**Wet engraving router, 600 x 900**

**Who needs it and why**
- Small stone, jade and sign workshops need a computer-controlled three-axis router. It engraves stone, soft metal, plastics and wood under running water.
- They have one room and one socket. Electrics, water and the operator's screen and keyboard must come as one floor-standing machine.

**Work**
- Tool travel over the work: 600 x 900 mm.
- Workpieces up to 120 mm high, worked on their top face, and up to 100 kg spread over the table.
- The table sinks no more than 0.1 mm at its middle under that load.
- Cutting power 2.2 kW at 24,000 rpm. Cutters weigh up to 0.5 kg.
- Cutting force up to 200 N in any direction, with the tool giving way by no more than 0.1 mm.
- Rapid moves across the table at 15 m/min. Steps of 0.01 mm or finer.

**Must fit**
- Customers' ER20 collets (DIN 6499) and M8 T-slot nuts (DIN 508).
- Single-phase 220 V from a 32 A socket (IEC 60309), drawing at most 3.6 kW.

**Place and size**
- Floor space 2.0 x 2.2 m, height 2.0 m, operator's station included.
- Mass at most 380 kg dry.
- Staff move it across a level workshop floor without a forklift.

**Environment and safety**
- Water with stone dust all day. It is collected, cleaned and used again inside the machine, and never reaches the electrics.
- One stop button cuts all drives. The tool must not drop when power fails.

**Volume**
- 300 machines a year.

# The design

**What the cut asks for**

At 24,000 rpm, 2.2 kW is 2200/(2π·400) = 0.88 N m. On a 12 mm cutter that is about 147 N, so the brief's 200 N is a fair load. It is small for the motors. The difficulty is stiffness: the force acts at the end of a long lever, above a tray of water.

**The table stands still**

A moving table keeps the bridge simple. With 200 mm of splash margin at each end, though, a 900 mm field needs a 1,300 mm tray, which sweeps 2,200 mm. That uses the whole floor length before the operator's station is added, and the water would slosh at each reversal. So the table and tray stand still and a gantry travels along them.

The work sits in a stainless 304 tray, 760 x 1,505 mm. The table top is at 824.5 mm. About 180 mm stays free under the gantry, and the tool tip rises to 146 mm above the table, which clears a 120 mm block by 26 mm.

**One screw under the table, or two beside it**

Two screws at the sides resist racking best, but they need a second motor kept in step. I use one screw on the centreline, under the tray. An aluminium cross tie, 806 x 220 x 20 mm, joins both columns under the table and carries the nut.

The price is yaw. A 200 N cut 300 mm off centre gives 60 N m. Guide blocks 140 mm apart on two rails take it with 60/0.14/2 = 214 N each. That is a light load, but the tool's stiffness depends on this short base.

**Screws, motors and speed**

A ball screw of 5 mm lead would turn at 3,000 rpm for 15 m/min. A 20 mm screw with a core of about 17 mm, 1,000 mm between bearings and fixed at one end, whirls near 15.1·10⁷·17/1000² = 2,570 rpm. So the lead is 10 mm and the speed 1,500 rpm. At 1,600 microsteps a turn, the step is 10/1600 = 0.006 mm. A 20 mm lead would give 0.0125 mm, too coarse.

The 86 mm stepper holds 4.5 N m, or 2π·0.9·4.5/0.01 = 2.5 kN. In the cut, 1 kN takes 1.8 N m. Y needs 200 N for cutting and 124 N to accelerate about 124 kg at 1 m/s², about as much again to spin up the screw and rotor, plus friction. X uses the same drive.

Two angular-contact bearings at the motor end take the thrust. The far bearing can slide, so the screw may grow as it warms.

Z has a 16 mm screw of 5 mm lead and a 2 N m stepper. Slide and cutter weigh about 13.5 kg, or 132 N, which turns the screw back with 132·0.005·0.9/2π = 0.1 N m. The motor's 2 N m power-off brake holds it.

**Bed, columns and beam**

At its lowest, the tool tip is 274 mm below the beam's centre, so 200 N along Y twists the beam with 55 N m. An open channel is weak in torsion. The beam is therefore a closed box with 7 mm walls, 14 mm under the rails, and the X screw lies in a groove in its front. Its rails are 120 mm apart.

An aluminium extrusion would save mass, but its modulus is about 70 GPa against 110 for grey iron, so the same section would give way 1.6 times as far. Bed, columns and beam are grey iron sand castings. At 300 a year patterns are reasonable and dies are not. Casting asks for draft, 3 mm fillets and 4 mm of stock on the seats. Bed and beam are stress-relieved, then their rail seats and shoulders are milled in one set-up.

The bed is two hollow girders tied by ribs. Two diagonal ribs lead the Y thrust into the girders.

**A table that can be drowned**

Six 6063 extrusions lie side by side, and each gap between neighbours is a 10 mm T-slot for M8 nuts. Phenolic strips on top are the wearing face, which the machine skims itself.

Twenty-four screws pass through the tray floor into a welded frame. Each has a seal under the plank, squeezed from 2.0 to 1.6 mm, while the plank's metal feet carry the load. Four joists are 50 x 70 x 2.5 mm. The outer two stand on posts 1,240 mm apart, and the inner two hang from the frame's end tubes, 1,280 mm apart. With 250 N on each, the inner ones sag 5·250·1280³/(384·206000·399000) = 0.08 mm, to which the end tubes add a little.

**Keeping water away from 220 V**

A separate electrical cabinet would be drier but takes floor space. Instead, an aluminium plate divides the base: electrics behind the left doors, two tanks on the right. Bulkheads and a drip roof close the bay, and cables pass through the plate by four sealed entries.

The spindle is water-cooled, because an air-cooled one would draw in wet dust. One tank serves its loop, with a radiator and a flow switch that trips the inverter. The other takes the tray's drain through a strainer, a filter bag and a weir.

**Sheet, tube and blocks**

The stand is sawn S235 tube, welded. Covers are laser-cut and folded DC01, which needs no press tools at this volume. Brackets and plates of the head are milled 6061. Rails, screws, motors, spindle, chains and all electrics but a small interface board are bought.

**Cables that travel**

One loom runs through a drag chain in the bed, up the left column, through a second chain on the beam and through an arched conduit to the spindle. The tightest chain radius is 64 mm, eight times the 8 mm spindle cable.

**Building and servicing it**

The stand comes first, then electrics, panels and bed. The cross tie must go in before the table frame, because it runs underneath. Beam, head, covers and console follow.

Tanks come out through a side hatch. Bellows peel open at hook-and-loop tape, and a line from the tie's end greases the Y nut.

**Check against the brief**

- Travel 600 x 900 mm and 120 mm workpieces: met.
- Table sag under 100 kg: 0.08 mm calculated for the joists alone, of the 0.1 allowed; the end tubes' share has to be worked out, and the whole is to be tested.
- 2.2 kW at 24,000 rpm: met by the spindle's rating; its cooling is to be tested.
- Tool deflection at 200 N: to be tested. The beam alone is estimated at 0.02 mm; guides, columns and joints add to it.
- 15 m/min: the screw allows it; motor torque at 1,500 rpm is to be tested.
- Step: met, 0.006 mm. Cutters of 0.5 kg: met, as the head loads the 2 N m Z brake with 0.1 N m. Collets and T-nuts: met, by the spindle's ER20 nose and the 10 mm slots.
- Supply: 27 A suits the 32 A socket. The power is to be tested, but without a cap on the feed the sum is over the limit: the inverter takes 23 A · 220 V · 0.6 power factor = 3.04 kW, supplies and monitor at full load at least 0.73 kW, together 3.77 kW, and the power factor is an estimate. The control gets no reading of the spindle's load, so it must cap the feed in every cut, which isn't set up yet, at a value found on test, to keep the rest below 0.56 kW, or less if the measured power factor is higher.
- Floor space: met without the guard, about 1,730 x 1,935 mm with the doors shut; with it, still open. Height: met, about 1,660 mm over the hose, and below 1,810 mm with the head raised.
- Mass: missed. Stand and electrics 118, bed 88, table 85, gantry 98, head 26 and console 18 make about 433 kg, 14% over. I keep the iron for stiffness. The guard will add to it: does the buyer accept the weight, or pay for lighter frames and castings, worked out afresh?
- Moving by hand: four casters rated 250 kg each carry it on a level floor; the push is to be tested.
- Water reuse and dry electrics: to be tested.
- Stop button: met; the contactor cuts all drives. Power failure: the Z brake closes and holds; how far the head sinks before it grips is to be tested.
- 300 a year: the processes suit it; not costed.

Weak spots remain:

- The stop button is on the left side, about 1.2 m from the console, so a stop within the operator's reach is missed. A second one, in series with it, must go on the console; its place and cable have to be worked out.
- The gantry has no guard, so safety round it is missed. One must enclose its travel, with doors that stay locked until gantry and cutter stand still, and that keep the drives off while open; its weight and floor space have to be worked out. The model below doesn't have the guard, the second stop button or the levelling feet, and all must be in it before release.
- The machine works standing on its braked casters, so sway must be tested. On an uneven floor, with full tanks and 100 kg of work, two of them could carry 280 kg each, over their rating, so a safe stand there is missed. Four levelling feet, rated for that load and the guard's, must carry the machine at work, and sway be tested on them; their place and fixing have to be worked out. The casters then only bear it empty, on the move; if the guard weighs over 2·250 − 433 = 67 kg, they need a higher rating.
- The tray floor is level, so sludge must be rinsed to the drain.
- The tool centre cannot reach the last 53 mm of table at the front and 77 mm at the rear, so skimming leaves strips there. They must be taken down by hand to the same level before long work lies on them.
- The Y buffers have little in hand: an estimated 9.2 J against 8.3 J at full speed, of which the turning screw and rotor hold about half. They must be run into at full speed before release, and give way to larger ones if they bottom.

design.py (build123d, millimetres) builds the pieces and their assembly, and ends with product, the parts list, where each made piece names the folder of its shop programs. Its other words: bodies: what moves as one, the first standing still; joins: how the copies of a body hold; joints: a tree, each at 0 in the pose drawn; loops: pins that close a linkage; couples: gears, screws, belts and cables; cables: drawn only; order: each copy with the way it comes from, and how far; show: about six seconds of the product at work; slings: cloth or cord fast to two bodies; carries: the load of its use; yearly: how many are made in a year; spec: the ratings, loads, sizes and flows of such a product; drives: what moves each axis; tools: tool points with their payload; unit: two parts of one bought reducer or screw. Part 1 of 5:

FILE: design.py
"""6090 wet CNC router: fixed table in a coolant tray, moving gantry, cabinet base and computer console."""

import math
from collections import defaultdict
from functools import cache
from itertools import pairwise, product as combinations
from typing import NamedTuple

from build123d import *


RIGHT, BACK, UP = Vector(1, 0, 0), Vector(0, 1, 0), Vector(0, 0, 1)
LEFT, FRONT, DOWN = -RIGHT, -BACK, -UP
SIDES = (-1, 1)
CUT = Mode.SUBTRACT


def pair(half, middle=0):
    return (middle - half, middle + half)


def row(count, pitch, middle=0):
    return tuple(middle + pitch * (k - (count - 1) / 2) for k in range(count))


def grid(x, y, z=0):
    """Every combination of the given values, as points."""
    return [Vector(p) for p in combinations(*(v if isinstance(v, tuple) else (v,) for v in (x, y, z)))]


def at(origin, x_way, z_way):
    return Plane(origin, x_dir=x_way, z_dir=z_way).location


# ---------------------------------------------------------------- sizes

# Metric screws (ISO 4762, ISO 7380) and their holes
PITCH = {3: 0.5, 4: 0.7, 5: 0.8, 6: 1, 8: 1.25, 10: 1.5}
CORE = {3: 2.5, 4: 3.3, 5: 4.2, 6: 5, 8: 6.8, 10: 8.5}
CLEAR = {3: 3.4, 4: 4.5, 5: 5.5, 6: 6.6, 8: 9, 10: 11}
WIDE = {3: 4.5, 4: 5.5, 5: 7}  # across bends and on weldments
COUNTERBORE = {4: 7.8, 5: 9.5, 6: 11, 8: 14, 10: 18}
CAP_HEAD = {3: 5.5, 4: 7, 5: 8.5, 6: 10, 8: 13, 10: 16}
RIVET_HOLE, CLINCH_HOLE = {4: 6, 5: 7}, {3: 4.2, 4: 5.4}  # for nuts in tube and in sheet
LEAD_IN, EDGE_BREAK, REAM_STOCK = 0.5, 0.3, 0.2
DOWEL_D, DOWEL_L = 6, 16

# Sheet metal (bent at an inner radius of one thickness) and castings
SHEET, HEAVY_SHEET, SEAM, RELIEF = 1.5, 2, 0.2, 2.3
PACKING = {3: 0.5, 4: 0.8}  # play of a coated cover over what it encloses, taken up by a washer at each screw
DRAFT, POCKET_DRAFT, STOCK, CAST_R, PRINT_L, FIXTURE_D = 1.2, 1.5, 4, 3, 25, 7

# Cabinet
CABINET_X, CABINET_Y, CABINET_TOP, FACET = 400, 655, 590, 20
PLINTH_Z, PLINTH_H = 110, 60
FLOOR_Z = PLINTH_Z + SHEET
PANEL_Z, PANEL_SEAM_Y, LEDGE = 118, 587, 50
TOP_SCREW_Z, MID_SCREW_Z, LOW_SCREW_Z = 572, 354, 140
END_SCREW_Y, SIDE_SCREW_Y, MID_SCREW_Y = 599, 575, 45
DOORWAY_Y, DOORWAY_Z = (-365, 485), (197, 515)
DOOR_GAP, DOOR_DEPTH, DOOR_PIVOT, DOOR_WASHER = 2, 18, 10, 1.6
PIVOT_D, PIVOT_L, PIVOT_Z = 6, 4, (DOORWAY_Z[0], DOORWAY_Z[1] + 0.5)
DOOR_W = (DOORWAY_Y[1] - DOORWAY_Y[0] - 3 * DOOR_GAP) / 2
DOOR_H = DOORWAY_Z[1] - DOORWAY_Z[0] - 2 * DOOR_WASHER
DOOR_SEAM_Y, DOOR_Z = sum(DOORWAY_Y) / 2, sum(DOORWAY_Z) / 2
LOCK_AT, CAM_Z = Vector(346, 5, 0), 24.4
DOOR_STOP_T, STAND_EARTH = 4, Vector(4, 0, 14)
BUTTON_Y, LAMP_Z, STOP_Z, START_Z, BUTTON_HOLE = -463, 504, 444, 384, 22.3  # IEC 60947-5-1, 22 mm
BADGE_TOP, BADGE_BOTTOM, BADGE_H, BADGE_Z = 416, 364, 110, 417
BADGE_STUDS = grid(pair(160), pair(30))
HATCH_Y, HATCH_Z, HATCH_LAP = (-300, 500), (200, 500), 26
HATCH_SCREWS = grid(0, row(3, 370, sum(HATCH_Y) / 2), (HATCH_Z[0] - 9, HATCH_Z[1] + 9))
KEYHOLE_D, KEYHOLE_DROP, HANDLE_SCREWS = 9, 7.5, grid(0, pair(48, sum(HATCH_Y) / 2), 430)
FAN_X, FAN_Z, FAN_SIZE, FAN_T, FAN_HOLES = -200, (250, 380), 120, 25, 105
FAN_SCREWS = grid(pair(FAN_HOLES / 2), pair(FAN_HOLES / 2))
RADIATOR_AT, RADIATOR_Y, RADIATOR_T, RADIATOR_FANS = Vector(30, 0, 303), (-133, 146), 27, grid(0, pair(60.5))
RADIATOR_SCREWS, RADIATOR_PORTS, FLOW_SWITCH_L = grid(pair(FAN_HOLES / 2), pair(RADIATOR_FANS[1].Y + FAN_HOLES / 2)), grid(pair(37), 134, RADIATOR_T), 70
ISOLATOR_AT, ISOLATOR_SCREWS, ISOLATOR_GLANDS = Vector(-62, 0, 690), grid(pair(28), pair(42)), grid(pair(18), -75, 30)  # on the rear cover
PLUG_AT, PLUG_D, CORD_D, CORD_GLAND = Vector(20, 780, 28), 56, 12, 20
MAINS_AT, RETURN_AT, RETURN_HOLE = Vector(ISOLATOR_AT.X + ISOLATOR_GLANDS[0].X, 0, 265), Vector(140, 0, 419), 36  # in the rear panel

# Stand
LEG, TUBE_W, TUBE_H, TUBE_WALL, LIGHT_WALL, GUARD = 100, 30, 60, 3, 2, 20
STAND_X = CABINET_X - SHEET
RAIL_X, LEG_X, LEG_Y = STAND_X - TUBE_W / 2, STAND_X - TUBE_W - LEG / 2, 585
CASTER_H, CASTER_PLATE, CASTER_PLATE_T = 58, 110, 8
CASTER_BOLTS = grid(pair(36), pair(36))
POST_Y, POST_TOP, GUARD_Z = 593, 675, 662
RAIL_Y = POST_Y - TUBE_H / 2
BAY_Z = (FLOOR_Z + TUBE_H, CABINET_TOP - SHEET - TUBE_W)
CROSS_Y, CROSS_Z = LEG_Y - LEG / 2 + TUBE_W / 2, (FLOOR_Z + TUBE_H / 2, 485)
BED_Z, PAD_T = 530, 10
BED_BOLT_X, BED_BOLT_Y, BED_FOOT_X = 257, (550, 576), 241

# Tanks for the spindle's water and for the coolant
TANK, TANK_WALL, TANK_PLAY, WEIR_H, ANGLE, ANGLE_T = (220, 320, 220), 3, 1, 150, 30, 3
TANK_AT = grid(RETURN_AT.X, (-80, 330), BAY_Z[0] + ANGLE_T)
PUMP_AT, PUMP_LEAD, PUMP_H = Vector(0, -100, TANK_WALL), Vector(0, 36, 0), 70
SINKER_AT, SINKER_H = Vector(RADIATOR_AT.X + RADIATOR_PORTS[1].X - RETURN_AT.X, 60, TANK_WALL), 24
FILTER_AT, FILTER_D, FILTER_TAIL = Vector(0, 95, TANK[2] + TANK_WALL), 100, 45

# Bed and its end covers
BED_Y, BED_H, GIRDER_X, BED_X = 639, 120, 330, 347
GIRDER_W, GIRDER_H, LAND_W, BED_WALL, BED_PARTING = 72, 113, 36, 8, 4  # each girder is a hat section, open below
BED_FOOT_H, RIB_H, SEAT_H, RIB_W = 20, 30, 62, 14
RIB_Y, END_WALL_Y = (-460, -70, 300, 515), 620
SHOULDER_H = 3  # the milled edge that a rail is pushed against
FRONT_COVER_Y, REAR_COVER_Y, COVER_EDGE_Y, COVER_TAB_Y = 675, 750, 598, 570
COVER_Z, COVER_TAB_Z, FRONT_COVER_TOP = 592, 668, 775
COVER_SCREW_Y, COVER_SCREW_Z = 583, (612, 648)

# Table
TRAY_X, TRAY_Y, TRAY_Z, TRAY_H, TRAY_END_H, TRAY_LIP, END_LIP = 380, (-710, 795), 785, 98, (52, 85), 12, 16
PLANK_W, PLANK_H, PLANK_WALL, STRIP_T = 100, 30, 3, 8
SLOT_W, SLOT_CHAMBER, SLOT_LIP = 10, (16, 8), 5  # T-slot 10, ISO 299 and DIN 650, for M8 nuts DIN 508
PLANK_FLOOR, PLANK_ROOF, SEAL_T, SEAL_ROOM = 7.5, 6, 2, 1.6
PLANK_X, TABLE_Y, TABLE_L = row(6, PLANK_W), -125, 1030
TABLE_SCREW_Y, REAR_BEARER_Y = row(4, 310), 560
EDGE_W, EDGE_H, EDGE_TOP, TABLE_END_Y = 50, 25, TRAY_Z - 1, 640
BEARER_W, BEARER_T, FOOT_W, FOOT_T, FOOT_BOLT, FACING = 40, 8, 50, 8, 36, 2  # bearers and feet are faced on the welded frame
JOIST_X, INNER_JOIST_X, JOIST_W, JOIST_H, JOIST_WALL, TABLE_POST = 210, 80, 50, 70, 2.5, 40
JOIST_TOP = TRAY_Z - BEARER_T
SPIGOT_D, SPIGOT_BORE, SPIGOT_L, SPIGOT_COLLAR, CUFF_D, CUFF_L = 20, 16, 30, (28, 3), 28, 34
DRAIN_AT, DRAIN_HOSE, DRAIN_BEND = Vector(RETURN_AT.X, 717, 0), 25, 76

# Gantry
GANTRY_Y, TIE_X, TIE_Y, TIE_T, Y_BLOCK = 355, 403, 110, 20, 70
TIE_WINDOW_X, TIE_WINDOW_Y, GREASE_AT, GREASE_PORT = (70, 290), 30, Vector(388, 9 - TIE_Y, TIE_T), Vector(-6, 0, 8)
COLUMN_X, COLUMN_T, COLUMN_SKIN, COLUMN_TOP = 480, 75, 7, 1010
COLUMN_FOOT, COLUMN_FOOT_Y, COLUMN_FOOT_T, COLUMN_BOLT_X = 132, 85, 20, (362, 386)
COLUMN_BOLT_Y, COLUMN_DOWEL_X, COLUMN_DOWEL_Y = pair(Y_BLOCK), sum(COLUMN_BOLT_X) / 2, pair(25)
COLUMN_OUTLINE = [(0, 310), (0, 205), (-105, 92), (-105, -58), (-75, -100), (80, -100), (110, -62), (95, 310)]  # y, z from the tie's top
COLUMN_COVER_SCREWS = [(6.5, 295), (89, 295), (-98.5, 60), (98.5, 60)]
NOTCH_X, NOTCH_TOP, LOOM_IN, LOOM_KNEE = 16, 56, 42, 160  # where the loom enters the column, and bends under the beam
BEAM_Y, BEAM_H, BEAM_X, BEAM_TAIL_X = 458, 170, 480, -576
BEAM_Z = COLUMN_TOP + BEAM_H / 2
BEAM_DEPTH, BEAM_WALL, BEAM_SEAT, X_RAIL_Y = 80, 7, 22, 60
BEAM_HALF, BEAM_BACK, BOX_X, GROOVE_Y, GROOVE_Z, RAIL_WALL = 79, -65, 430, 45, 16, 14  # a closed box with a groove for the screw
CHEEK_T, CHEEK_H, CORE_PRINT_X, CORE_PRINT_D = 10, 60, (85, 335), 60
BEAM_BOLT_X, BEAM_BOLT_Z, LOOM_X, LOOM_Z, LOOM_HOLE = (418, 466), (26, 63), 442, 42, 25
HOUSING_X, HOUSING_H, HOUSING_DEPTH, LEFT_HOUSING, RIGHT_HOUSING = 437, 177, 115, 228, 158
HOUSING_SCREW_Y, BACK_SCREWS = (-73, 25), grid(452, pair(60))
HOUSING_PLUG, HOUSING_PLUG_D = Vector(-555, -HOUSING_H / 2, 98), 12
BAR_X, BAR_W, BAR_H = 448, 16, 166
SHELF_T, SHELF_PAD_X, SHELF_SCREW_Z = 4, row(3, 380), (8, 73)
CLIP_BORE, CLIP_R, CLIP_W, CLIP_TAB_T, CLIP_REACH = 21, 12.5, 9, 1, 23  # the loom's P-clips
CLIP_LOOP = Vector(CLIP_REACH, 0, CLIP_R)
TIE_CLIP_AT, BEAM_CLIP_AT = Vector(-JOIST_X, TIE_WINDOW_Y + 7, 0), Vector(-LOOM_X - CLIP_REACH, 0, GROOVE_Z)  # their screws

# Head, measured from the back of the carriage plate at the beam's middle: y up, z forward
CARRIAGE_X, CARRIAGE_Y, CARRIAGE_T, X_BLOCK = 92, (-85, 360), 15, 52
Z_RAIL_X, Z_RAIL_Y, Z_BLOCKS, Z_DRIVE_Y, Z_GROOVE = 52, 100, (-94, 26), 285, 2
SLIDE_Y, RISER_W, RISER_Y, RISER_T, NECK_X, NECK_Y, NECK_T = 63, 37, (Z_BLOCKS[0] - 25, Z_BLOCKS[1] + 25), 24, 79, (-62, 52), 26
Z_PLATE_X, Z_PLATE_BOTTOM, Z_PLATE_T = 66, -150, 16
SLIDE_BOLT_Y, RISER_DOWEL_Y, NECK_DOWEL_Y = row(3, 36), 18, -18
SLIDE_BOLTS = grid(pair(Z_RAIL_X), SLIDE_BOLT_Y)
CLAMP_X, CLAMP_H, CLAMP_BACK, CLAMP_SHOULDER, CLAMP_SLIT, CLAMP_SLIT_Y = 69.5, 68, 48, 24, 2.5, 2
CLAMP_BOLT_X, CLAMP_BOLT_Z, CLAMP_GRIP = pair(55), pair(22, CLAMP_H / 2), 35
PINCH_Z, CLAMP_DOWELS = pair(6, CLAMP_H / 2), grid(pair(30), CLAMP_BACK, CLAMP_H / 2)
COOLANT_AT = Vector(-34, -46, 0)
CLAMP_EARTH = Vector(-44, 36, CLAMP_H)
SPINDLE_D, SPINDLE_L, SPINDLE_DROP = 80, 213, 123
HOOD_FRONT, HOOD_BACK, HOOD_TOP, HOOD_STEP, HOOD_SLOPE, HOOD_BROW = 85, -127, 470, 220, 65, 12
WINDOW_X, WINDOW_TOP, HOOD_GLAND_Z = 81, 271, -40
HOOD_SCREW_Y, X_FRAME_SCREW_Y = (150, 330), pair(60)
SETTER_AT, GROMMET_AT, Z_SENSOR_AT = (371, -3), (325, -70), (240, 89)  # y, z on the Z cover's left side
BOX_Y, BOX_Z, BOX_CHIN, BOX_SCREWS = (-59, 62), (-22, 221), (46, 42), grid(0, 35, pair(8, CLAMP_H / 2))
GLAND_D, HOSE_D, SERVICE_HOLE = 32, 25, 40
HOSE_BORE, TAIL_THREAD, TAIL_BORE, TAIL_H, TAIL_GRIP = 20, 22, 17.5, 24, 12  # the red tail on the spindle cover, which the conduit is pushed over
CHAIN_W, CHAIN_PITCH, CHAIN_PAD, X_CHAIN_START, X_CHAIN_END = 50, 47, 1, -345, -15
CHAIN_LUG, CHAIN_SLACK = 3.5, 0.5  # the stop lug of a link, and its play in degrees at each end of its groove
Y_CHAIN_X, Y_CHAIN_START, Y_CHAIN_END, CHAIN_SPACER = -145, -5, 320, 12  # between two joists
TROUGH_W, TROUGH_Y, CHAIN_SCREWS = 84, (-590, 10), pair(14)
FRAME_T, CLOTH = 2, 0.5

# Console, turned toward the operator
CONSOLE_AT, CONSOLE_TURN, CONSOLE_W = (764, -780, 792), -37, 510
KEY_TRAY_Y, KEY_TRAY_H, LID_W, LID_FRONT, LID_HINGE_Y, HINGE_X = (-168, 70), 30, 580, -173, -4, pair(203)
SCREEN_Y, SCREEN_H, SCREEN_DEPTH, SCREEN_TILT = 22, 345, 45, 15
WINDOW_W, WINDOW_H, WINDOW_Y = 428, 268, 188
SCREEN_SCREW_Y, SCREEN_SCREW_Z = (45, 315), 34
HINGE_SCREWS, HINGE_R, LID_T = grid(pair(14), 10), 4, 3
DECK_Z = KEY_TRAY_H + SHEET
ARM_W, ARM_H, ARM_Z, ARM_KNEE, ARM_WALL, ARM_PLATE_T = 50, 70, 462, 80, 2.5, 8
ARM_BOLTS, CONSOLE_BOLTS = grid(pair(30), pair(58)), grid(pair(180), (-135, 35))
ARM_L = (CONSOLE_AT[0] - CABINET_X - ARM_PLATE_T) / math.cos(math.radians(CONSOLE_TURN))
ARM_Y = CONSOLE_AT[1] - ARM_L * math.sin(math.radians(CONSOLE_TURN))
ARM_WAY_D, ARM_PAD_T, ARM_HEAD_T = 36, 10, 5

# Electrical plate, seen through the doors: x toward the front, y up
PLATE_X, PLATE_Z, PLATE_L, PLATE_Y, PLATE_T = -132, 348, 1064, (-235, 170), 4
PLATE_SCREWS = grid(pair(CROSS_Y - TUBE_W), (-170, 130))
CONSOLE_ENTRY, LOOM_ENTRY, BED_ENTRY, MAINS_ENTRY = ENTRIES = [*grid((300, -75, -280), 136), Vector(-445, MAINS_AT.Z - PLATE_Z)]
ENTRY_HOLE, ENTRY_BORE = 26, 21
COMPUTER, SUPPLY, INVERTER, DRIVER = (150, 190, 62, 16), (115, 215, 50, 9), (125, 170, 150, 9), (48, 150, 97, 12)  # width, height, depth, poles
COMPUTER_X, BOARD_X, SUPPLY_X, INVERTER_X, DRIVER_X, UNIT_Y = 410, 268, 140, 5, (-100, -160, -220), 30
BOARD_SIZE, BOARD_T, BOARD_HOLES, STANDOFF_L, SOCKET_H = (116, 84), 1.6, grid(pair(53), pair(37)), 10, 8
DIN_X, DIN_L, DIN_H = -370, 240, 7.5
LOGIC_X, TERMINAL_X, CONTACTOR_X, BREAKER_X, FUSE_X = -288, -340, -394, -436, -464
LOGIC, TERMINALS, CONTACTOR, BREAKER, FUSE = (40, 125, 113, 4), (60, 70, 48, 8), (45, 78, 86, 5), (36, 82, 74, 2), (18, 82, 74, 1)  # width, height, depth, poles
BOARD_PLUGS = {"X home": (-39, 33), "Y home": (-22, 33), "Z home": (-5, 33), "setter": (10, 33), "stop": (24, 33),
               "brake": (10, -33), "spindle pump": (24, -33), "coolant pump": (38, -33), "supply": (40, 33), "computer": (-20, -31)}
DUCT_L, DUCT_Y, DUCT_DEPTH, EARTH_AT = 980, (-162, -102), 40, Vector(-400, 130, 0)

# Two bulkheads and a roof, which with the plate shut the electrics off from the water
DRY_X, DRY_Y, DRY_Z = (-367, PLATE_X + 3), CROSS_Y - TUBE_W / 2, tuple(PLATE_Z + y for y in PLATE_Y)
BULKHEAD_SCREW_X, ROOF_EAVE_X, ROOF_LIP = pair(45, FAN_X), -92, 12
ROOF_END_SCREWS, ROOF_PLATE_SCREWS = grid(-345, pair(DRY_Y - 13), DRY_Z[1]), grid(PLATE_X + 17, row(3, 450), DRY_Z[1])


class Guide(NamedTuple):
    """A profile rail and its block."""
    rail_w: float
    rail_h: float
    sink: float
    screw: int
    height: float
    block_w: float
    block_l: float
    holes: tuple

    @property
    def thread(self):
        """The depth of the block's threads."""
        return self.screw + 1

    @property
    def grip(self):
        """What lies under the heads of the screws into the block."""
        return BLOCK_SCREW_L - self.screw


class Drive(NamedTuple):
    """A ball screw with its nut, bearings, coupling and motor. The screw runs along z toward the motor; y points away from its seat."""
    screw_d: float
    lead: float
    tip_d: float
    bearing: tuple  # bore, outside, width
    nut: tuple  # body, flange, bolt circle, across flats, length (DIN 69051 form B)
    nut_screw: int
    housing: tuple  # half width, above and below the axis, length, pitch of its screws
    buffer_at: tuple  # x and y of the buffers on each end face of the housing
    centre: float
    half: float
    crown: float
    floor: float
    bolt: int
    bolt_x: float
    length: float
    flange: float
    overrun: float
    coupling: tuple  # diameter, length, spider
    motor: tuple  # square, length, hole square, pilot, shaft, shaft length
    motor_screw: int

    @property
    def wall(self):
        return 2 * self.bearing[2] + 6

    @property
    def window(self):
        return (self.wall, self.length - self.flange)

    @property
    def spacer_end(self):
        return self.wall + 2

    @property
    def spacer(self):
        return self.bearing[0] + 0.1, self.bearing[0] + 5, self.spacer_end - 2 * self.bearing[2]

    @property
    def coupling_z(self):
        return self.length - self.motor[5] - self.shaft_gap / 2

    @property
    def shaft_gap(self):
        """Both shafts end short of the coupling's spider."""
        return self.coupling[2] + 1

    @property
    def grease_way(self):
        return RIGHT.rotate(Axis.Z, 157.5)

    def bracket_bolts(self, y):
        return grid(pair(self.bolt_x), y, (self.window[0] + 10, self.window[1] - 10))

    def bracket_dowels(self):
        return grid(pair(self.bolt_x), -self.centre, sum(self.window) / 2)

    def end_bolts(self, y):
        return grid(pair(self.bolt_x), y, -END_BLOCK_T / 2)

    def end_dowels(self):
        return grid(pair(8), -self.centre, -END_BLOCK_T / 2)

    def cap_screws(self, z):
        return grid(pair(self.bearing[1] / 2), pair(self.bearing[1] / 2), z)

    def motor_screws(self, z):
        return grid(pair(self.motor[2] / 2), pair(self.motor[2] / 2), z)

    def nut_screws(self, z):
        return [Vector(self.nut[2] / 2, 0, z).rotate(Axis.Z, angle) for angle in (-45, 0, 45, 135, 180, 225)]

    def housing_screws(self, above=0):
        return grid(pair(26), self.housing[1] + above, pair(self.housing[4] / 2))

    def buffers(self, end):
        return grid(*self.buffer_at, end * self.housing[3] / 2)


class Chain(NamedTuple):
    """A drag chain. It lies on y = 0 from its fixed end toward +x, and turns back above to its moving end at x = reach."""
    height: float
    radius: float
    pitch: float
    links: int
    reach: float

    @property
    def swing(self):
        """How far a link turns on the one before it, from straight to the chain's radius."""
        return 2 * math.degrees(math.asin(self.pitch / 2 / self.radius))

    def pins(self, travel):
        def path(run):
            bent = min(max(run - lying, 0) / self.radius, math.pi)
            x = min(run, lying) + self.radius * math.sin(bent) - max(run - lying - math.pi * self.radius, 0)
            return x, CHAIN_PAD + self.height / 2 + self.radius * (1 - math.cos(bent))

        lying = (self.links * self.pitch - math.pi * self.radius + self.reach + travel) / 2
        for _ in range(4):  # the links are chords of the bend
            run, pins = 0, [path(0)]
            while len(pins) <= self.links:
                for _ in range(6):
                    run += self.pitch - math.dist(path(run), pins[-1])
                pins.append(path(run))
            lying += (self.reach + travel - pins[-1][0]) / 2
        return pins

    def headings(self, travel):
        return [math.degrees(math.atan2(abs(b[1] - a[1]), b[0] - a[0])) for a, b in pairwise(self.pins(travel))]

    def bends(self, travel):
        """The angle at each pin but the last, which closes the loop."""
        return [b - a for a, b in pairwise(self.headings(travel)[:-1])]

    def places(self, frame):
        return [frame * Location((*pin, 0), (0, 0, heading)) for pin, heading in zip(self.pins(0), self.headings(0))]

    def end_screws(self):
        return grid(self.pitch / 2, -self.height / 2 - CHAIN_PAD, CHAIN_SCREWS)


TALL_CHAIN, LOW_CHAIN = Chain(40, 64, CHAIN_PITCH, 24, X_CHAIN_END - X_CHAIN_START), Chain(30, 75, CHAIN_PITCH, 17, Y_CHAIN_START - Y_CHAIN_END)

# Guides and drives
HG20, HG15 = Guide(20, 17.5, 8.5, 5, 30, 44, 77.5, (32, 36)), Guide(15, 15, 5.3, 4, 28, 34, 61.4, (26, 26))
RAIL_PITCH, Y_RAIL_L, Y_RAIL_MIDDLE, X_RAIL_L, Z_RAIL_L, BLOCK_SCREW_L = 60, 1180, 25, 820, 350, 12
LARGE = Drive(screw_d=20, lead=10, tip_d=12, bearing=(15, 32, 9), nut=(36, 58, 47, 44, 54), nut_screw=6, housing=(32, 45, 40, 50, 34), buffer_at=(pair(10), -32), overrun=5,
              centre=43, half=43, crown=26, floor=18, bolt=8, bolt_x=32, length=95, flange=13, coupling=(30, 40, 12), motor=(86, 80, 69.6, 73, 14, 32), motor_screw=6)  # NEMA 34
SMALL = Drive(screw_d=16, lead=5, tip_d=10, bearing=(12, 28, 8), nut=(28, 48, 38, 40, 42), nut_screw=5, housing=(33, 21, 27, 40, 20), buffer_at=(26, -19), overrun=2,
              centre=29, half=30, crown=20, floor=12, bolt=5, bolt_x=24, length=75, flange=8, coupling=(25, 30, 10), motor=(57, 106, 47.14, 38.1, 8, 21), motor_screw=4)  # NEMA 23
END_BLOCK_T, CAP_T, NUT_FLANGE_T, MOTOR_FLANGE_T, LOCKNUT_T, BUFFER_L = 20, 5, 10, 9, 8, 20
NIPPLE_D, NIPPLE_L, MOTOR_PLUG_Z, MOTOR_PLUG_L, SENSOR_PLUG_L = 6, 2.5, 60, 10, 8
CAP_GAP, SHIM_T = 0.3, 0.5  # the cap bears on the outer rings alone; shims are picked to bring each nut in line with its screw
Y_RANGE, X_RANGE, Z_RANGE = (-780, 120), (-300, 300), (-5, 145)


def nut_room(drive):
    """From the middle of the nut housing at the end of its travel to the face that its buffer lands on."""
    return drive.housing[3] / 2 + BUFFER_L + drive.overrun


# Places along each screw, from its motor bracket
Y_NUT, X_NUT, Z_NUT = -Y_RANGE[1] - nut_room(LARGE), -BEAM_X, -Z_RANGE[1] - nut_room(SMALL)
Y_END, X_END, Z_END = Y_NUT + Y_RANGE[0] - nut_room(LARGE), X_NUT - X_RANGE[1] - nut_room(LARGE), Z_NUT + Z_RANGE[0] - nut_room(SMALL)
SENSOR, SENSOR_L, SENSOR_SCREWS, SENSOR_GAP = 18, 36, grid(22, pair(5.5)), 2  # it senses steel at 4 mm; each dog slides past its face
X_SENSOR_X, DOG_SPACER, DOG_SCREWS = -396, 6, grid(-LARGE.housing[0], -14, (-4, 16))

# Frames of the sub-assemblies
TIE_Z = BED_Z + BED_H + HG20.height
BED = Pos(0, 0, BED_Z)
TIE = Pos(0, GANTRY_Y, TIE_Z)
LEFT_COLUMN, RIGHT_COLUMN = (at((side * COLUMN_X, GANTRY_Y, TIE_Z + TIE_T), BACK, RIGHT) for side in SIDES)
BEAM = at((0, BEAM_Y, BEAM_Z), RIGHT, FRONT)
HEAD = BEAM * Pos(0, 0, BEAM_DEPTH + HG20.height)
SLIDE = HEAD * Pos(0, SLIDE_Y, CARRIAGE_T - Z_GROOVE + HG15.height)
NECK = SLIDE * Pos(0, 0, RISER_T)
Z_PLATE = NECK * Pos(0, 0, NECK_T)
CLAMP = Z_PLATE * Location((0, Z_PLATE_BOTTOM, Z_PLATE_T + CLAMP_BACK), (-90, 0, 0))
SPINDLE = CLAMP * Pos(0, 0, -SPINDLE_DROP)
Y_DRIVE = at((0, 550, BED_Z + SEAT_H + LARGE.centre), LEFT, BACK)
X_DRIVE = BEAM * at((-BEAM_X, 0, BEAM_SEAT + LARGE.centre), FRONT, LEFT)
Z_DRIVE = HEAD * at((0, Z_DRIVE_Y, CARRIAGE_T + SMALL.centre), LEFT, BACK)
Y_SENSOR = Pos(LARGE.housing[0] + HEAVY_SHEET + SENSOR_GAP, RIB_Y[-1], BED_Z + SEAT_H)
X_SENSOR = BEAM * at((X_SENSOR_X, LARGE.housing[0] + DOG_SPACER - SENSOR_GAP, BEAM_SEAT), FRONT, UP)
Z_SENSOR = HEAD * at((-CARRIAGE_X - SHEET, *Z_SENSOR_AT), DOWN, LEFT)
X_CHAIN = BEAM * Pos(X_CHAIN_START, BEAM_H / 2 + SHELF_T, LOOM_Z)
TROUGH = Pos(Y_CHAIN_X, 0, BED_Z + RIB_H)
Y_CHAIN = TROUGH * at((0, Y_CHAIN_START, HEAVY_SHEET), FRONT, LEFT)
TIE_CLIP, BEAM_CLIP = TIE * at(TIE_CLIP_AT, FRONT, DOWN), BEAM * Pos(BEAM_CLIP_AT)
PLATE = at((PLATE_X, 0, PLATE_Z), FRONT, LEFT)
BULKHEADS = {end: at((sum(DRY_X) / 2, end * DRY_Y, 0), RIGHT * end, FRONT * end) for end in SIDES}
BAY_FANS = [at((FAN_X, DRY_Y - SHEET, z), RIGHT, FRONT) for z in FAN_Z]
RADIATOR = at(RADIATOR_AT + BACK * (CABINET_Y - SHEET), RIGHT, FRONT)
ISOLATOR = at(ISOLATOR_AT + BACK * REAR_COVER_Y, LEFT, BACK)
REAR_PANEL, REAR_COVER = Location((0, CABINET_Y, 0), (0, 0, 180)), Location((0, REAR_COVER_Y, COVER_Z), (0, 0, 180))
FRONT_DOOR = at((-CABINET_X, DOORWAY_Y[0] + DOOR_GAP, DOOR_Z), BACK, RIGHT)
REAR_DOOR = at((-CABINET_X, DOORWAY_Y[1] - DOOR_GAP, DOOR_Z), FRONT, RIGHT)
CONSOLE = Location(CONSOLE_AT, (0, 0, CONSOLE_TURN))
SCREEN = CONSOLE * at((0, SCREEN_Y, DECK_Z), LEFT, BACK) * Rot(SCREEN_TILT, 0, 0)
SCREEN_BACK = SCREEN * Location((0, 0, SCREEN_DEPTH), (0, 180, 0))
ARM_ROOT = at((CABINET_X, ARM_Y, ARM_Z), BACK, RIGHT)


def seen(points, source, target=Location()):
    """Points of the frame source, as seen from the frame target."""
    return [(target.inverse() * source * Pos(p)).position for p in points]


def lifted(points, by):
    return [p + UP * by for p in points]


# ---------------------------------------------------------------- features

def block(x, y, z, mode=Mode.ADD, on=Plane.XY):
    """A box between the given limits."""
    with Locations(on.location * Pos(sum(x) / 2, sum(y) / 2, sum(z) / 2)):
        Box(abs(x[1] - x[0]), abs(y[1] - y[0]), abs(z[1] - z[0]), mode=mode)


def rounds(points, way, d, span, mode=Mode.ADD):
    """Cylinders along way, over span from each point."""
    with Locations(*[Plane(Vector(p) + way * (sum(span) / 2), z_dir=way) for p in points]):
        Cylinder(d / 2, abs(span[1] - span[0]), mode=mode)


def disc(d, z, mode=Mode.ADD):
    rounds([(0, 0, 0)], UP, d, z, mode)


def holes(points, way, d, depth):
    """Holes in a face that looks along way."""
    rounds(points, way, d, (-depth, 0), CUT)


def tapped(points, way, size, depth):
    """Blind threads, drilled three pitches deeper."""
    holes(points, way, size, depth)
    holes(points, way, CORE[size], depth + 3 * PITCH[size])


def counterbored(points, way, size, through, grip):
    holes(points, way, CLEAR[size], through)
    holes(points, way, COUNTERBORE[size], through - grip)


def seats(points, way, d, depth):
    """H7 bores with a lead-in."""
    holes(points, way, d, depth)
    with Locations(*[Plane(Vector(p) - way * (LEAD_IN / 2), z_dir=way) for p in points]):
        Cone(d / 2, d / 2 + LEAD_IN, LEAD_IN, mode=CUT)


def dowel_holes(points, way, pressed):
    depth = DOWEL_L / 2 + (0 if pressed else 1)
    seats(points, way, DOWEL_D, depth)
    holes(points, way, DOWEL_D - REAM_STOCK, depth + 1)


def outline(points, radius=0):
    with BuildSketch() as sketch:
        area = sum(a[0] * b[1] - a[1] * b[0] for a, b in pairwise([*points, points[0]]))
        Polygon(*(points if area > 0 else points[::-1]), align=None)
        if radius:
            fillet(sketch.vertices(), radius)
    return sketch.sketch


def oblong(x, y, radius=0):
    return outline([(x[0], y[0]), (x[1], y[0]), (x[1], y[1]), (x[0], y[1])], radius)


def hexagon(across_flats):
    with BuildSketch() as sketch:
        RegularPolygon(across_flats / 2, 6, major_radius=False)
    return sketch.sketch


def symmetric(half):
    return [*half, *((-x, y) for x, y in reversed(half))]


def prism(sketch, z, mode=Mode.ADD, on=Plane.XY, taper=0):
    """Extrudes a sketch, or a list of them, between two heights."""
    faces = [on.offset(z[0]) * face for one in (sketch if isinstance(sketch, list) else [sketch]) for face in one.faces()]
    extrude(faces, amount=z[1] - z[0], taper=taper, mode=mode)


def turned(profile, mode=Mode.ADD, on=Plane.XY):
    """Revolves (radius, z) points about z."""
    revolve(on.location * (Plane.XZ * outline(profile)), Axis(on.origin, on.z_dir), mode=mode)


def tube(w, h, z, wall=TUBE_WALL):
    prism(oblong(pair(w / 2), pair(h / 2), wall), z)
    block(pair(w / 2 - wall), pair(h / 2 - wall), z, CUT)


def flange(face, a, b, *legs, t=SHEET, relief=(0, 0)):
    """Folds legs (length, angle) from the edge a-b of the sheet on face, whose metal lies left of that edge.
    relief notches the bend at a and at b, for box corners. Gives the face of the last leg: x from b to a, y away from its bend."""
    a, b = face.from_local_coords(a), face.from_local_coords(b)
    width, edge = (a - b).length, Plane(b, x_dir=a - b, z_dir=face.z_dir)
    for length, angle in legs:
        centre = 2 * t if angle > 0 else -t
        setback, bend = abs(centre * math.tan(math.radians(angle / 2))), (relief[1], width - relief[0])
        block((0, width), (-setback, 0), (0, t), CUT, edge)
        for notch, span in zip(relief, ((bend[1], width + t + SEAM), (-t - SEAM, bend[0]))):
            if notch:
                block(span, (-setback - 1, 0), (0, t), CUT, edge)
        section = edge.location * (Plane.XZ.offset(setback) * oblong(bend, (0, t)))
        revolve(section, Axis(edge.from_local_coords((0, -setback, centre)), edge.x_dir * angle), abs(angle))
        face = Plane(edge.location * Rot(angle, 0, 0))
        block(bend, (setback, length), (0, t), on=face)
        if any(relief):
            block((0, width), (setback + 1, length), (0, t), on=face)
        edge, relief = Plane(face.location * Pos(0, length, 0)), (0, 0)
    return face


def pan_side(x, y, side, *legs):
    """One wall of a pan whose floor spans x and y: side 0 is toward -y, the others follow anticlockwise."""
    corners = [Vector(x[0], y[0]), Vector(x[1], y[0]), Vector(x[1], y[1]), Vector(x[0], y[1])]
    a, b = corners[side], corners[(side + 1) % 4]
    inset = (b - a).normalized() * (SHEET + SEAM)
    return flange(Plane.XY, a + inset, b - inset, *legs, relief=(RELIEF, RELIEF))


def faceted_wall(a, b, height):
    """A wall on the edge a-b, with a corner facet folded from each of its ends."""
    wall, width, facet = flange(Plane.XY, a, b, (height, 90), relief=(RELIEF, RELIEF)), math.dist(a, b), (FACET * math.sqrt(2) - 1.5, 45)
    flange(wall, (width, 2 * SHEET + 1), (width, height), facet)
    flange(wall, (0, height), (0, 2 * SHEET + 1), facet)


def break_edges(sheet, size):
    """Chamfers the cut edges on both sides of a sheet, all but its round holes and the inner seams of a pan's corners.
    With size 0 they stay as the laser leaves them."""
    if not size:
        return
    beside = defaultdict(list)
    for face in sheet.faces():
        for edge in face.edges():
            beside[edge].append(face)
    skin = list(sheet.faces().sort_by(SortBy.AREA)[-2:])
    for face in skin:  # both sides run on through the bends
        for edge in face.edges():
            skin += [other for other in beside[edge] if other not in skin and other.normal_at(edge @ 0.5).dot(face.normal_at(edge @ 0.5)) > 0.99]
    cut = [edge for edge, faces in beside.items() if not edge.is_closed and sum(face in skin for face in faces) == 1]
    upright = {edge: tuple(edge @ 0.5)[:2] for edge in ShapeList(cut).filter_by(Axis.Z)}
    seams = [edge for edge, p in upright.items() if any(SEAM < math.dist(p, q) < 2 * SEAM for q in upright.values())]
    for seam in seams:  # a seam runs on round a bend
        seams += [edge for edge in cut for u in (0, 1) for v in (0, 1) if edge @ u == seam @ v and abs((edge % u).dot(seam % v)) > 0.99 and edge not in seams]
    chamfer([edge for edge in cut if edge not in seams], size)


def cast_up(sketch, top, parting=0):
    """A drafted part of a casting."""
    prism(sketch, (parting, top), taper=DRAFT)


def inside_corners(part):
    normals = defaultdict(list)
    for face in part.faces():
        for edge in face.edges():
            normals[edge].append(face.normal_at(edge @ 0.5))
    creases = [(edge, *both) for edge, both in normals.items() if len(both) == 2 and both[0].dot(both[1]) < 0.9]
    return [edge for edge, a, b in creases if a.cross(b).dot(edge % 0.5) < 0]


# ---------------------------------------------------------------- stand

@cache
def make_leg():
    with BuildPart() as leg:
        tube(LEG, LEG, (0, BED_Z - PAD_T - CASTER_H - CASTER_PLATE_T), LIGHT_WALL)
    return leg.part


@cache
def make_caster_plate():
    with BuildPart() as plate:
        prism(oblong(pair(CASTER_PLATE / 2), pair(CASTER_PLATE / 2), 4), (0, CASTER_PLATE_T))
        holes(CASTER_BOLTS, DOWN, 6, CASTER_PLATE_T)
    return plate.part


@cache
def make_bed_pad():
    with BuildPart() as pad:
        prism(oblong((BED_FOOT_X - LEG_X, LEG / 2), pair(LEG / 2), 4), pair(PAD_T / 2))
        holes(grid(BED_BOLT_X - LEG_X, tuple(y - LEG_Y for y in BED_BOLT_Y), PAD_T / 2), UP, 10, PAD_T)
    return pad.part


POST_SCREWS = [*grid(0, END_SCREW_Y, (LOW_SCREW_Z, MID_SCREW_Z, TOP_SCREW_Z)), *grid(0, SIDE_SCREW_Y, (LOW_SCREW_Z, TOP_SCREW_Z)), *grid(0, COVER_SCREW_Y, COVER_SCREW_Z)]


@cache
def make_corner_post():
    """Drilled through both walls, so that one post serves left and right."""
    with BuildPart() as post:
        tube(TUBE_W, TUBE_H, (0, POST_TOP - FLOOR_Z), LIGHT_WALL)
        holes(seen(POST_SCREWS, Pos(TUBE_W / 2, -POST_Y, -FLOOR_Z)), RIGHT, RIVET_HOLE[5], TUBE_W)
    return post.part


def side_rail(height, screw_offset):
    with BuildPart() as rail:
        tube(TUBE_W, height, pair(RAIL_Y), LIGHT_WALL)
        holes([(TUBE_W / 2, screw_offset, -MID_SCREW_Y)], RIGHT, RIVET_HOLE[5], TUBE_W)
    return rail.part


@cache
def make_bottom_rail():
    return side_rail(TUBE_H, LOW_SCREW_Z - CROSS_Z[0])


@cache
def make_top_rail():
    return side_rail(TUBE_W, TOP_SCREW_Z - BAY_Z[1] - TUBE_W / 2)


@cache
def make_guard_rail():
    with BuildPart() as rail:
        tube(GUARD, GUARD, pair(RAIL_Y), LIGHT_WALL)
    return rail.part


@cache
def make_cross_rail():
    with BuildPart() as rail:
        tube(TUBE_W, TUBE_H, pair(LEG_X - LEG / 2), LIGHT_WALL)
        holes(grid(-TUBE_W / 2, 0, BULKHEAD_SCREW_X), LEFT, RIVET_HOLE[5], LIGHT_WALL)
    return rail.part


@cache
def make_tank_bearer():
    """Two angles carry both tanks between their upright legs."""
    with BuildPart() as bearer:
        prism(outline([(0, 0), (ANGLE, 0), (ANGLE, ANGLE_T), (ANGLE_T, ANGLE_T), (ANGLE_T, ANGLE), (0, ANGLE)]), pair(CROSS_Y + 8))
    return bearer.part


@cache
def make_tank_stop():
    with BuildPart() as stop:
        block(pair(TANK[0] / 2 + TANK_PLAY), pair(ANGLE_T / 2), (0, 20))
    return stop.part


@cache
def make_plate_post():
    with BuildPart() as post:
        tube(TUBE_W, TUBE_W, (CROSS_Z[0] - PLATE_Z, CROSS_Z[1] + 15 - PLATE_Z), LIGHT_WALL)
        holes([(-TUBE_W / 2, 0, p.Y) for p in PLATE_SCREWS[:2]], LEFT, RIVET_HOLE[5], LIGHT_WALL)
    return post.part


@cache
def make_door_stop():
    with BuildPart() as bar:
        block((0, DOOR_STOP_T), pair(30), (0, BAY_Z[1] - BAY_Z[0]))
        holes([STAND_EARTH], RIGHT, 4, DOOR_STOP_T)
    return bar.part


@cache
def make_arm_pad(edge=EDGE_BREAK):
    with BuildPart() as pad:
        block(pair(45), (BAY_Z[0] - ARM_Z, BAY_Z[1] - ARM_Z), (0, ARM_PAD_T))
        holes(ARM_BOLTS, DOWN, 8, ARM_PAD_T)
        disc(ARM_WAY_D, (0, ARM_PAD_T), CUT)
        break_edges(pad.part, edge)
    return pad.part


# ---------------------------------------------------------------- cabinet

INWARD = Plane((0, 0, 0), x_dir=LEFT, z_dir=BACK)  # an upright sheet that faces the front


@cache
def make_plinth(edge=EDGE_BREAK):
    """The cabinet's floor pan; its rim laps the panels."""
    x, y = CABINET_X + SHEET, CABINET_Y + SHEET
    flat_x, flat_y = x - FACET, y - FACET
    with BuildPart() as pan:
        prism(outline(symmetric([(flat_x, -y), (x, -flat_y), (x, flat_y), (flat_x, y)])), (0, SHEET))
        for s in SIDES:
            flange(Plane.XY, (s * x, -s * flat_y), (s * x, s * flat_y), (PLINTH_H, 90), relief=(RELIEF, RELIEF))
            faceted_wall((s * flat_x, s * y), (-s * flat_x, s * y), PLINTH_H)
            holes(grid(s * x, (*pair(END_SCREW_Y), *pair(SIDE_SCREW_Y), MID_SCREW_Y), LOW_SCREW_Z - PLINTH_Z), RIGHT * s, WIDE[5], SHEET)
        prism([oblong(pair(CASTER_PLATE / 2 + 2, leg.X), pair(CASTER_PLATE / 2 + 2, leg.Y), 4) for leg in grid(pair(LEG_X), pair(LEG_Y))], (0, SHEET), CUT)
        prism([oblong(pair(80, p.X), pair(4, p.Y), 3) for p in grid((-260, RETURN_AT.X), row(14, 16, -380))], (0, SHEET), CUT)  # air comes in to each side, and a spill runs out
        break_edges(pan.part, edge)
    return pan.part


def end_panel():
    """Adds the blank that the front and rear panels share."""
    flat, z = CABINET_X - FACET, (PANEL_Z, CABINET_TOP)
    legs = (FACET * math.sqrt(2), 45), (CABINET_Y - FACET - PANEL_SEAM_Y - 0.5, 45)
    block(pair(flat), (0, SHEET), z)
    for s in SIDES:
        flange(INWARD, (s * flat, z[s < 0]), (s * flat, z[s > 0]), *legs)
    holes(grid(CABINET_X, CABINET_Y - END_SCREW_Y, (LOW_SCREW_Z, MID_SCREW_Z, TOP_SCREW_Z)), RIGHT, WIDE[5], 2 * CABINET_X)
    flange(INWARD, (flat - 8, CABINET_TOP), (8 - flat, CABINET_TOP), (14, 90), relief=(RELIEF, RELIEF))


@cache
def make_front_panel(edge=EDGE_BREAK):
    with BuildPart() as panel:
        end_panel()
        holes([(p.X, 0, BADGE_Z + p.Y) for p in BADGE_STUDS], FRONT, CLEAR[4], SHEET)
        break_edges(panel.part, edge)
    return panel.part


def fan_grille(middle):
    return [oblong(pair(round(math.sqrt(57**2 - dy**2)), middle.X), pair(3.5, middle.Y + dy), 3) for dy in row(10, 10.5)]


@cache
def make_rear_panel(edge=EDGE_BREAK):
    """The air of the electrics and of the radiator leaves by its grilles."""
    with BuildPart() as panel:
        end_panel()
        for middle in (*grid(FAN_X, FAN_Z), *(p + Vector(RADIATOR_AT.X, RADIATOR_AT.Z) for p in RADIATOR_FANS)):
            prism(fan_grille(middle), (0, SHEET), CUT, INWARD)
        holes(seen(RADIATOR_SCREWS, RADIATOR, REAR_PANEL), BACK, CLEAR[4], SHEET)
        holes([(-MAINS_AT.X, 0, MAINS_AT.Z)], FRONT, CORD_GLAND + 0.3, SHEET)
        holes([(-RETURN_AT.X, 0, RETURN_AT.Z)], FRONT, RETURN_HOLE, SHEET)
        break_edges(panel.part, edge)
    return panel.part


def side_panel(side):
    """Adds a side panel with its ledge, and gives its face."""
    face, y = Plane((0, 0, 0), x_dir=FRONT * side, z_dir=LEFT * side), PANEL_SEAM_Y - 0.5
    block(pair(y), (PANEL_Z, CABINET_TOP), (0, SHEET), on=face)
    flange(face, (RAIL_Y - 5, CABINET_TOP), (5 - RAIL_Y, CABINET_TOP), (LEDGE, 90), relief=(RELIEF, RELIEF))
    holes(grid(0, (*pair(SIDE_SCREW_Y), MID_SCREW_Y), (LOW_SCREW_Z, TOP_SCREW_Z)), RIGHT * side, WIDE[5], SHEET)
    return face


@cache
def make_left_panel(edge=EDGE_BREAK):
    with BuildPart() as panel:
        face = side_panel(-1)
        prism(oblong(DOORWAY_Y, DOORWAY_Z, 2), (0, SHEET), CUT, face)
        holes(grid(0, BUTTON_Y, (LAMP_Z, STOP_Z, START_Z)), LEFT, BUTTON_HOLE, SHEET)
        break_edges(panel.part, edge)
    return panel.part


@cache
def make_right_panel(edge=EDGE_BREAK):
    with BuildPart() as panel:
        side_panel(1)
        prism(oblong(HATCH_Y, HATCH_Z, 10), (-SHEET, 0), CUT, Plane.YZ)
        holes(HATCH_SCREWS, RIGHT, CLINCH_HOLE[4], SHEET)
        holes(seen(ARM_BOLTS, ARM_ROOT, Pos(CABINET_X, 0, 0)), RIGHT, 11, SHEET)
        holes([(0, ARM_Y, ARM_Z)], RIGHT, ARM_WAY_D + 4, SHEET)
        break_edges(panel.part, edge)
    return panel.part


@cache
def make_tank_hatch(edge=EDGE_BREAK):
    """It hangs by keyholes on its slackened screws until it is lifted off."""
    with BuildPart() as hatch:
        prism(oblong((HATCH_Y[0] - HATCH_LAP, HATCH_Y[1] + HATCH_LAP), (HATCH_Z[0] - HATCH_LAP, HATCH_Z[1] + HATCH_LAP), 10), (0, SHEET), on=Plane.YZ)
        holes(HATCH_SCREWS + HANDLE_SCREWS, LEFT, CLEAR[4], SHEET)
        holes(lifted(HATCH_SCREWS, -KEYHOLE_DROP), LEFT, KEYHOLE_D, SHEET)
        prism([oblong(pair(CLEAR[4] / 2, p.Y), (p.Z - KEYHOLE_DROP, p.Z)) for p in HATCH_SCREWS], (0, SHEET), CUT, Plane.YZ)
        break_edges(hatch.part, edge)
    return hatch.part


def door_pan(*meeting_edge):
    """Adds a door: x from its hinged edge, z into the cabinet."""
    x, y = (0, DOOR_W), pair(DOOR_H / 2)
    block(x, y, (0, SHEET))
    for side in (0, 2, 3):
        pan_side(x, y, side, (DOOR_DEPTH, 90))
    pan_side(x, y, 1, *meeting_edge)
    holes([(DOOR_PIVOT, y[1], DOOR_PIVOT)], BACK, PIVOT_D + 0.3, DOOR_H)


@cache
def make_front_door(edge=EDGE_BREAK):
    with BuildPart() as door:
        door_pan((DOOR_DEPTH, 90))
        holes([LOCK_AT], DOWN, BUTTON_HOLE, SHEET)
        break_edges(door.part, edge)
    return door.part


@cache
def make_rear_door(edge=EDGE_BREAK):
    """Its tongue lies behind the front door, so that one lock holds both."""
    with BuildPart() as door:
        door_pan((DOOR_DEPTH, 90), (14, -90))
        break_edges(door.part, edge)
    return door.part


def hinge_block(length):
    """Welded to a rail of the stand, it takes a door's shoulder screw."""
    with BuildPart() as post:
        block(pair(8), pair(12.5), (0, length))
        tapped([(0, 0, length)], UP, 5, 10)
    return post.part


@cache
def make_lower_hinge_block():
    return hinge_block(PIVOT_Z[0] - BAY_Z[0])


@cache
def make_upper_hinge_block():
    return hinge_block(BAY_Z[1] - PIVOT_Z[1])


@cache
def make_badge_plate(edge=EDGE_BREAK):
    with BuildPart() as badge:
        prism(outline(symmetric([(BADGE_BOTTOM / 2, -BADGE_H / 2), (BADGE_TOP / 2, BADGE_H / 2)]), 24), (0, HEAVY_SHEET))
        holes(BADGE_STUDS, DOWN, 4, HEAVY_SHEET)
        break_edges(badge.part, edge)
    return badge.part


def end_cover(reach, face_top):
    """A cover round one end of the bed; its face stands reach from the machine's middle."""
    flat, facet = CABINET_X - FACET, FACET * math.sqrt(2)
    low, high, length = face_top - COVER_Z, TRAY_Z - COVER_Z, reach - FACET - COVER_EDGE_Y
    with BuildPart() as cover:
        block((-flat, 0), (0, SHEET), (0, low))
        corner = flange(INWARD, (flat, 0), (flat, low), (facet, 45))
        if high > low:
            prism(outline([(0, 3), (0, facet), (low - high, facet), (low - high, facet - 5)]), (0, SHEET), on=corner)
        cheek = flange(corner, (low, facet), (low - high, facet), (length, 45))
        block((TRAY_Z - COVER_TAB_Z, high), (length, length + COVER_EDGE_Y - COVER_TAB_Y), (0, SHEET), on=cheek)
        holes(lifted(grid(-CABINET_X, reach - COVER_SCREW_Y, COVER_SCREW_Z), -COVER_Z), LEFT, WIDE[5], SHEET)
        mirror(about=Plane.YZ)
        flange(INWARD, (8 - flat, 0), (flat - 8, 0), (19, 90), relief=(RELIEF, RELIEF))
    return cover.part


@cache
def make_front_cover(edge=EDGE_BREAK):
    blank = end_cover(FRONT_COVER_Y, FRONT_COVER_TOP)
    with BuildPart() as cover:
        add(blank)
        break_edges(cover.part, edge)
    return cover.part

@cache
def make_rear_cover(edge=EDGE_BREAK):
    blank = end_cover(REAR_COVER_Y, TRAY_Z)
    with BuildPart() as cover:
        add(blank)
        holes(seen(ISOLATOR_SCREWS, ISOLATOR, REAR_COVER), FRONT, CLEAR[4], SHEET)
        break_edges(cover.part, edge)
    return cover.part


def unit_screws(size, x=0, y=0):
    return grid(pair(size[0] / 2 - 12, x) if size[0] > 60 else x, pair(size[1] / 2 + 7, y))


UNIT_SCREWS = [p for size, xs in ((COMPUTER, [COMPUTER_X]), (SUPPLY, [SUPPLY_X]), (INVERTER, [INVERTER_X]), (DRIVER, DRIVER_X)) for x in xs for p in unit_screws(size, x, UNIT_Y)]
DIN_SCREWS, DUCT_SCREWS = grid(pair(DIN_L / 2 - 8), 0), grid(pair(DUCT_L / 2 + 8), sum(DUCT_Y) / 2)


@cache
def make_electrical_plate(edge=EDGE_BREAK):
    """Carries the electrics, and is the wall between them and the tanks, from floor to roof."""
    x, face = PLATE_L / 2, Plane((0, 0, 0), x_dir=RIGHT, z_dir=DOWN)
    with BuildPart() as plate:
        block(pair(x), PLATE_Y, (-PLATE_T, 0))
        for s, y in zip(SIDES, PLATE_Y):
            flange(face, (-s * (x - 35), -y), (s * (x - 35), -y), (24, 90), t=PLATE_T, relief=(PLATE_T + 1, PLATE_T + 1))
        holes(PLATE_SCREWS, UP, WIDE[5], PLATE_T)
        holes(ENTRIES, UP, ENTRY_HOLE, PLATE_T)
        holes(seen(ROOF_PLATE_SCREWS, Location(), PLATE), BACK, 4, PLATE_T)
        holes([*UNIT_SCREWS, *DUCT_SCREWS, *seen(DIN_SCREWS, Pos(DIN_X, UNIT_Y)), EARTH_AT], UP, 4, PLATE_T)
        holes(seen(BOARD_HOLES, Pos(BOARD_X, UNIT_Y)), UP, CLINCH_HOLE[3], PLATE_T)
        break_edges(plate.part, edge)
    return plate.part


def bulkhead(end):
    """Adds an end wall of the electrical bay: x across, y up, z into the bay."""
    x, here = (DRY_X[1] - DRY_X[0]) / 2, lambda points: seen(points, Location(), BULKHEADS[end])
    block(pair(x), DRY_Z, (0, SHEET))
    flange(Plane.XY, (x - 8, DRY_Z[1]), (8 - x, DRY_Z[1]), (22, 90), relief=(8, 8))
    holes(here(grid(BULKHEAD_SCREW_X, end * DRY_Y, CROSS_Z)), DOWN, WIDE[5], SHEET)
    holes(here([ROOF_END_SCREWS[end > 0]]), BACK, CLINCH_HOLE[4], SHEET)


@cache
def make_front_bulkhead(edge=EDGE_BREAK):
    with BuildPart() as wall:
        bulkhead(-1)
        break_edges(wall.part, edge)
    return wall.part


@cache
def make_rear_bulkhead(edge=EDGE_BREAK):
    """Carries the fans."""
    with BuildPart() as wall:
        bulkhead(1)
        for middle in grid(FAN_X - sum(DRY_X) / 2, FAN_Z):
            holes([middle], DOWN, FAN_SIZE - 5, SHEET)
            holes([middle + p for p in FAN_SCREWS], DOWN, CLEAR[4], SHEET)
        break_edges(wall.part, edge)
    return wall.part


@cache
def make_drip_roof(edge=EDGE_BREAK):
    """Three edges are turned up, so that what drips on it runs off over the fourth, on the side of the tanks."""
    x, y = (DRY_X[0], ROOF_EAVE_X), pair(DRY_Y - 2)
    with BuildPart() as roof:
        block(x, y, (0, SHEET))
        for side in range(4):
            pan_side(x, y, side, (ROOF_LIP, -90 if side == 1 else 90))
        holes(lifted(ROOF_END_SCREWS + ROOF_PLATE_SCREWS, -DRY_Z[1]), DOWN, WIDE[4], SHEET)
        break_edges(roof.part, edge)
    return roof.part


@cache
def make_interface_board():
    """Isolates the switches and drives brake and pumps."""
    with BuildPart() as board:
        block(pair(BOARD_SIZE[0] / 2), pair(BOARD_SIZE[1] / 2), (0, BOARD_T))
        holes(BOARD_HOLES, DOWN, 3.2, BOARD_T)
    return board.part


# ---------------------------------------------------------------- bed and table

def rail_screws(length):
    return row(int(length // RAIL_PITCH) + 1, RAIL_PITCH)


BED_BOLTS = grid(pair(BED_BOLT_X), tuple(s * y for s in SIDES for y in BED_BOLT_Y), BED_FOOT_H)
FOOT_BOLTS = grid((*pair(FOOT_BOLT, -JOIST_X), *pair(FOOT_BOLT, JOIST_X)), pair(END_WALL_Y), SEAT_H)
TROUGH_SCREWS, TROUGH_NUTS = grid(pair(TROUGH_W / 2 - 11), RIB_Y[:2]), grid(CHAIN_SCREWS, Y_CHAIN_START - LOW_CHAIN.pitch / 2)
BED_FIXTURE, GIRDER_FIXTURE = grid(pair(BED_BOLT_X), pair(593), BED_FOOT_H + 2), grid(pair(298), pair(400), GIRDER_H)
BED_FEET = [((s * BED_FOOT_X, s * BED_X), (end * (LEG_Y - LEG / 2), end * END_WALL_Y)) for s in SIDES for end in SIDES]
GATE_X, GATE_Y, GATE_W, GATE_H = BED_X + 1, 100, 40, 18  # the pad that the iron enters by
LAND_Y = pair(Y_RAIL_L / 2 + 10, Y_RAIL_MIDDLE)
BED_SEATS = [  # x, y and height of each pad that is machined
    *(((s * (BED_X - LAND_W), s * BED_X), LAND_Y, BED_H + SHOULDER_H) for s in SIDES),
    *((pair(13, s * LARGE.bolt_x), (RIB_Y[-1], BED_Y - 3), SEAT_H) for s in SIDES),
    ((-56, 74), pair(16, RIB_Y[-1]), SEAT_H),
    (pair(LARGE.half + 4), pair(16, RIB_Y[0]), SEAT_H),
    *((pair(14, p.X), pair(14, p.Y), SEAT_H) for p in FOOT_BOLTS),
    *((pair(TROUGH_W / 2, Y_CHAIN_X), pair(16, y), RIB_H) for y in RIB_Y[:2]),
]
Y_RAIL_SEATS = [((s * (GIRDER_X - HG20.rail_w / 2), s * GATE_X), LAND_Y, (BED_H, BED_H + SHOULDER_H)) for s in SIDES]


def bed_cores():
    """The hollows of the girders, with their prints. A bulkhead stands between them at each rib."""
    bays = pairwise((BED_WALL / 2 - BED_Y, *RIB_Y, BED_Y - BED_WALL / 2))
    plans = [oblong((s * (BED_X - GIRDER_W + BED_WALL), s * (BED_X - BED_WALL)), (a + BED_WALL / 2, b - BED_WALL / 2), 8) for a, b in bays for s in SIDES]
    with BuildPart() as cores:
        prism(plans, (BED_PARTING, GIRDER_H - BED_WALL), taper=POCKET_DRAFT)
        fillet(cores.edges().group_by(Axis.Z)[-1], CAST_R)
        prism(plans, (BED_PARTING, -PRINT_L), taper=POCKET_DRAFT)
    return cores.part


def bed_casting(stock):
    """The outside of the bed: two girders, tied by ribs; two diagonals take the screw's thrust to them. It has stock on its seats and feet."""
    wall_h, feet = SEAT_H - 6, [oblong(x, y, 2 * CAST_R) for x, y in BED_FEET]
    root, tip = Vector(15, RIB_Y[3]), Vector(GIRDER_X - 40, RIB_Y[2])
    across = (tip - root).normalized().rotate(Axis.Z, 90) * (RIB_W / 2)
    diagonals = [outline([(s * p.X, p.Y) for p in (root + across, tip + across, tip - across, root - across)]) for s in SIDES]
    with BuildPart() as casting:
        cast_up([oblong((s * (BED_X - GIRDER_W), s * BED_X), pair(BED_Y), 2 * CAST_R) for s in SIDES], GIRDER_H, BED_PARTING)
        cast_up([oblong(pair(GIRDER_X), pair(RIB_W / 2, y)) for y in (*pair(END_WALL_Y), RIB_Y[3])], wall_h, BED_PARTING)
        cast_up([oblong(pair(RIB_W / 2), (-END_WALL_Y, RIB_Y[0])), *diagonals], wall_h, BED_PARTING)
        cast_up([oblong(pair(GIRDER_X), pair(RIB_W / 2, y)) for y in RIB_Y[:3]], RIB_H - 4, BED_PARTING)
        cast_up(feet, BED_FOOT_H + 2, BED_PARTING)
        for x, y, height in BED_SEATS:
            cast_up(oblong(x, y, 0 if height > BED_H else CAST_R), height + stock, BED_PARTING)
        fillet(inside_corners(casting.part), CAST_R)
        prism(feet, (BED_PARTING, -stock), taper=DRAFT)
    return casting.part
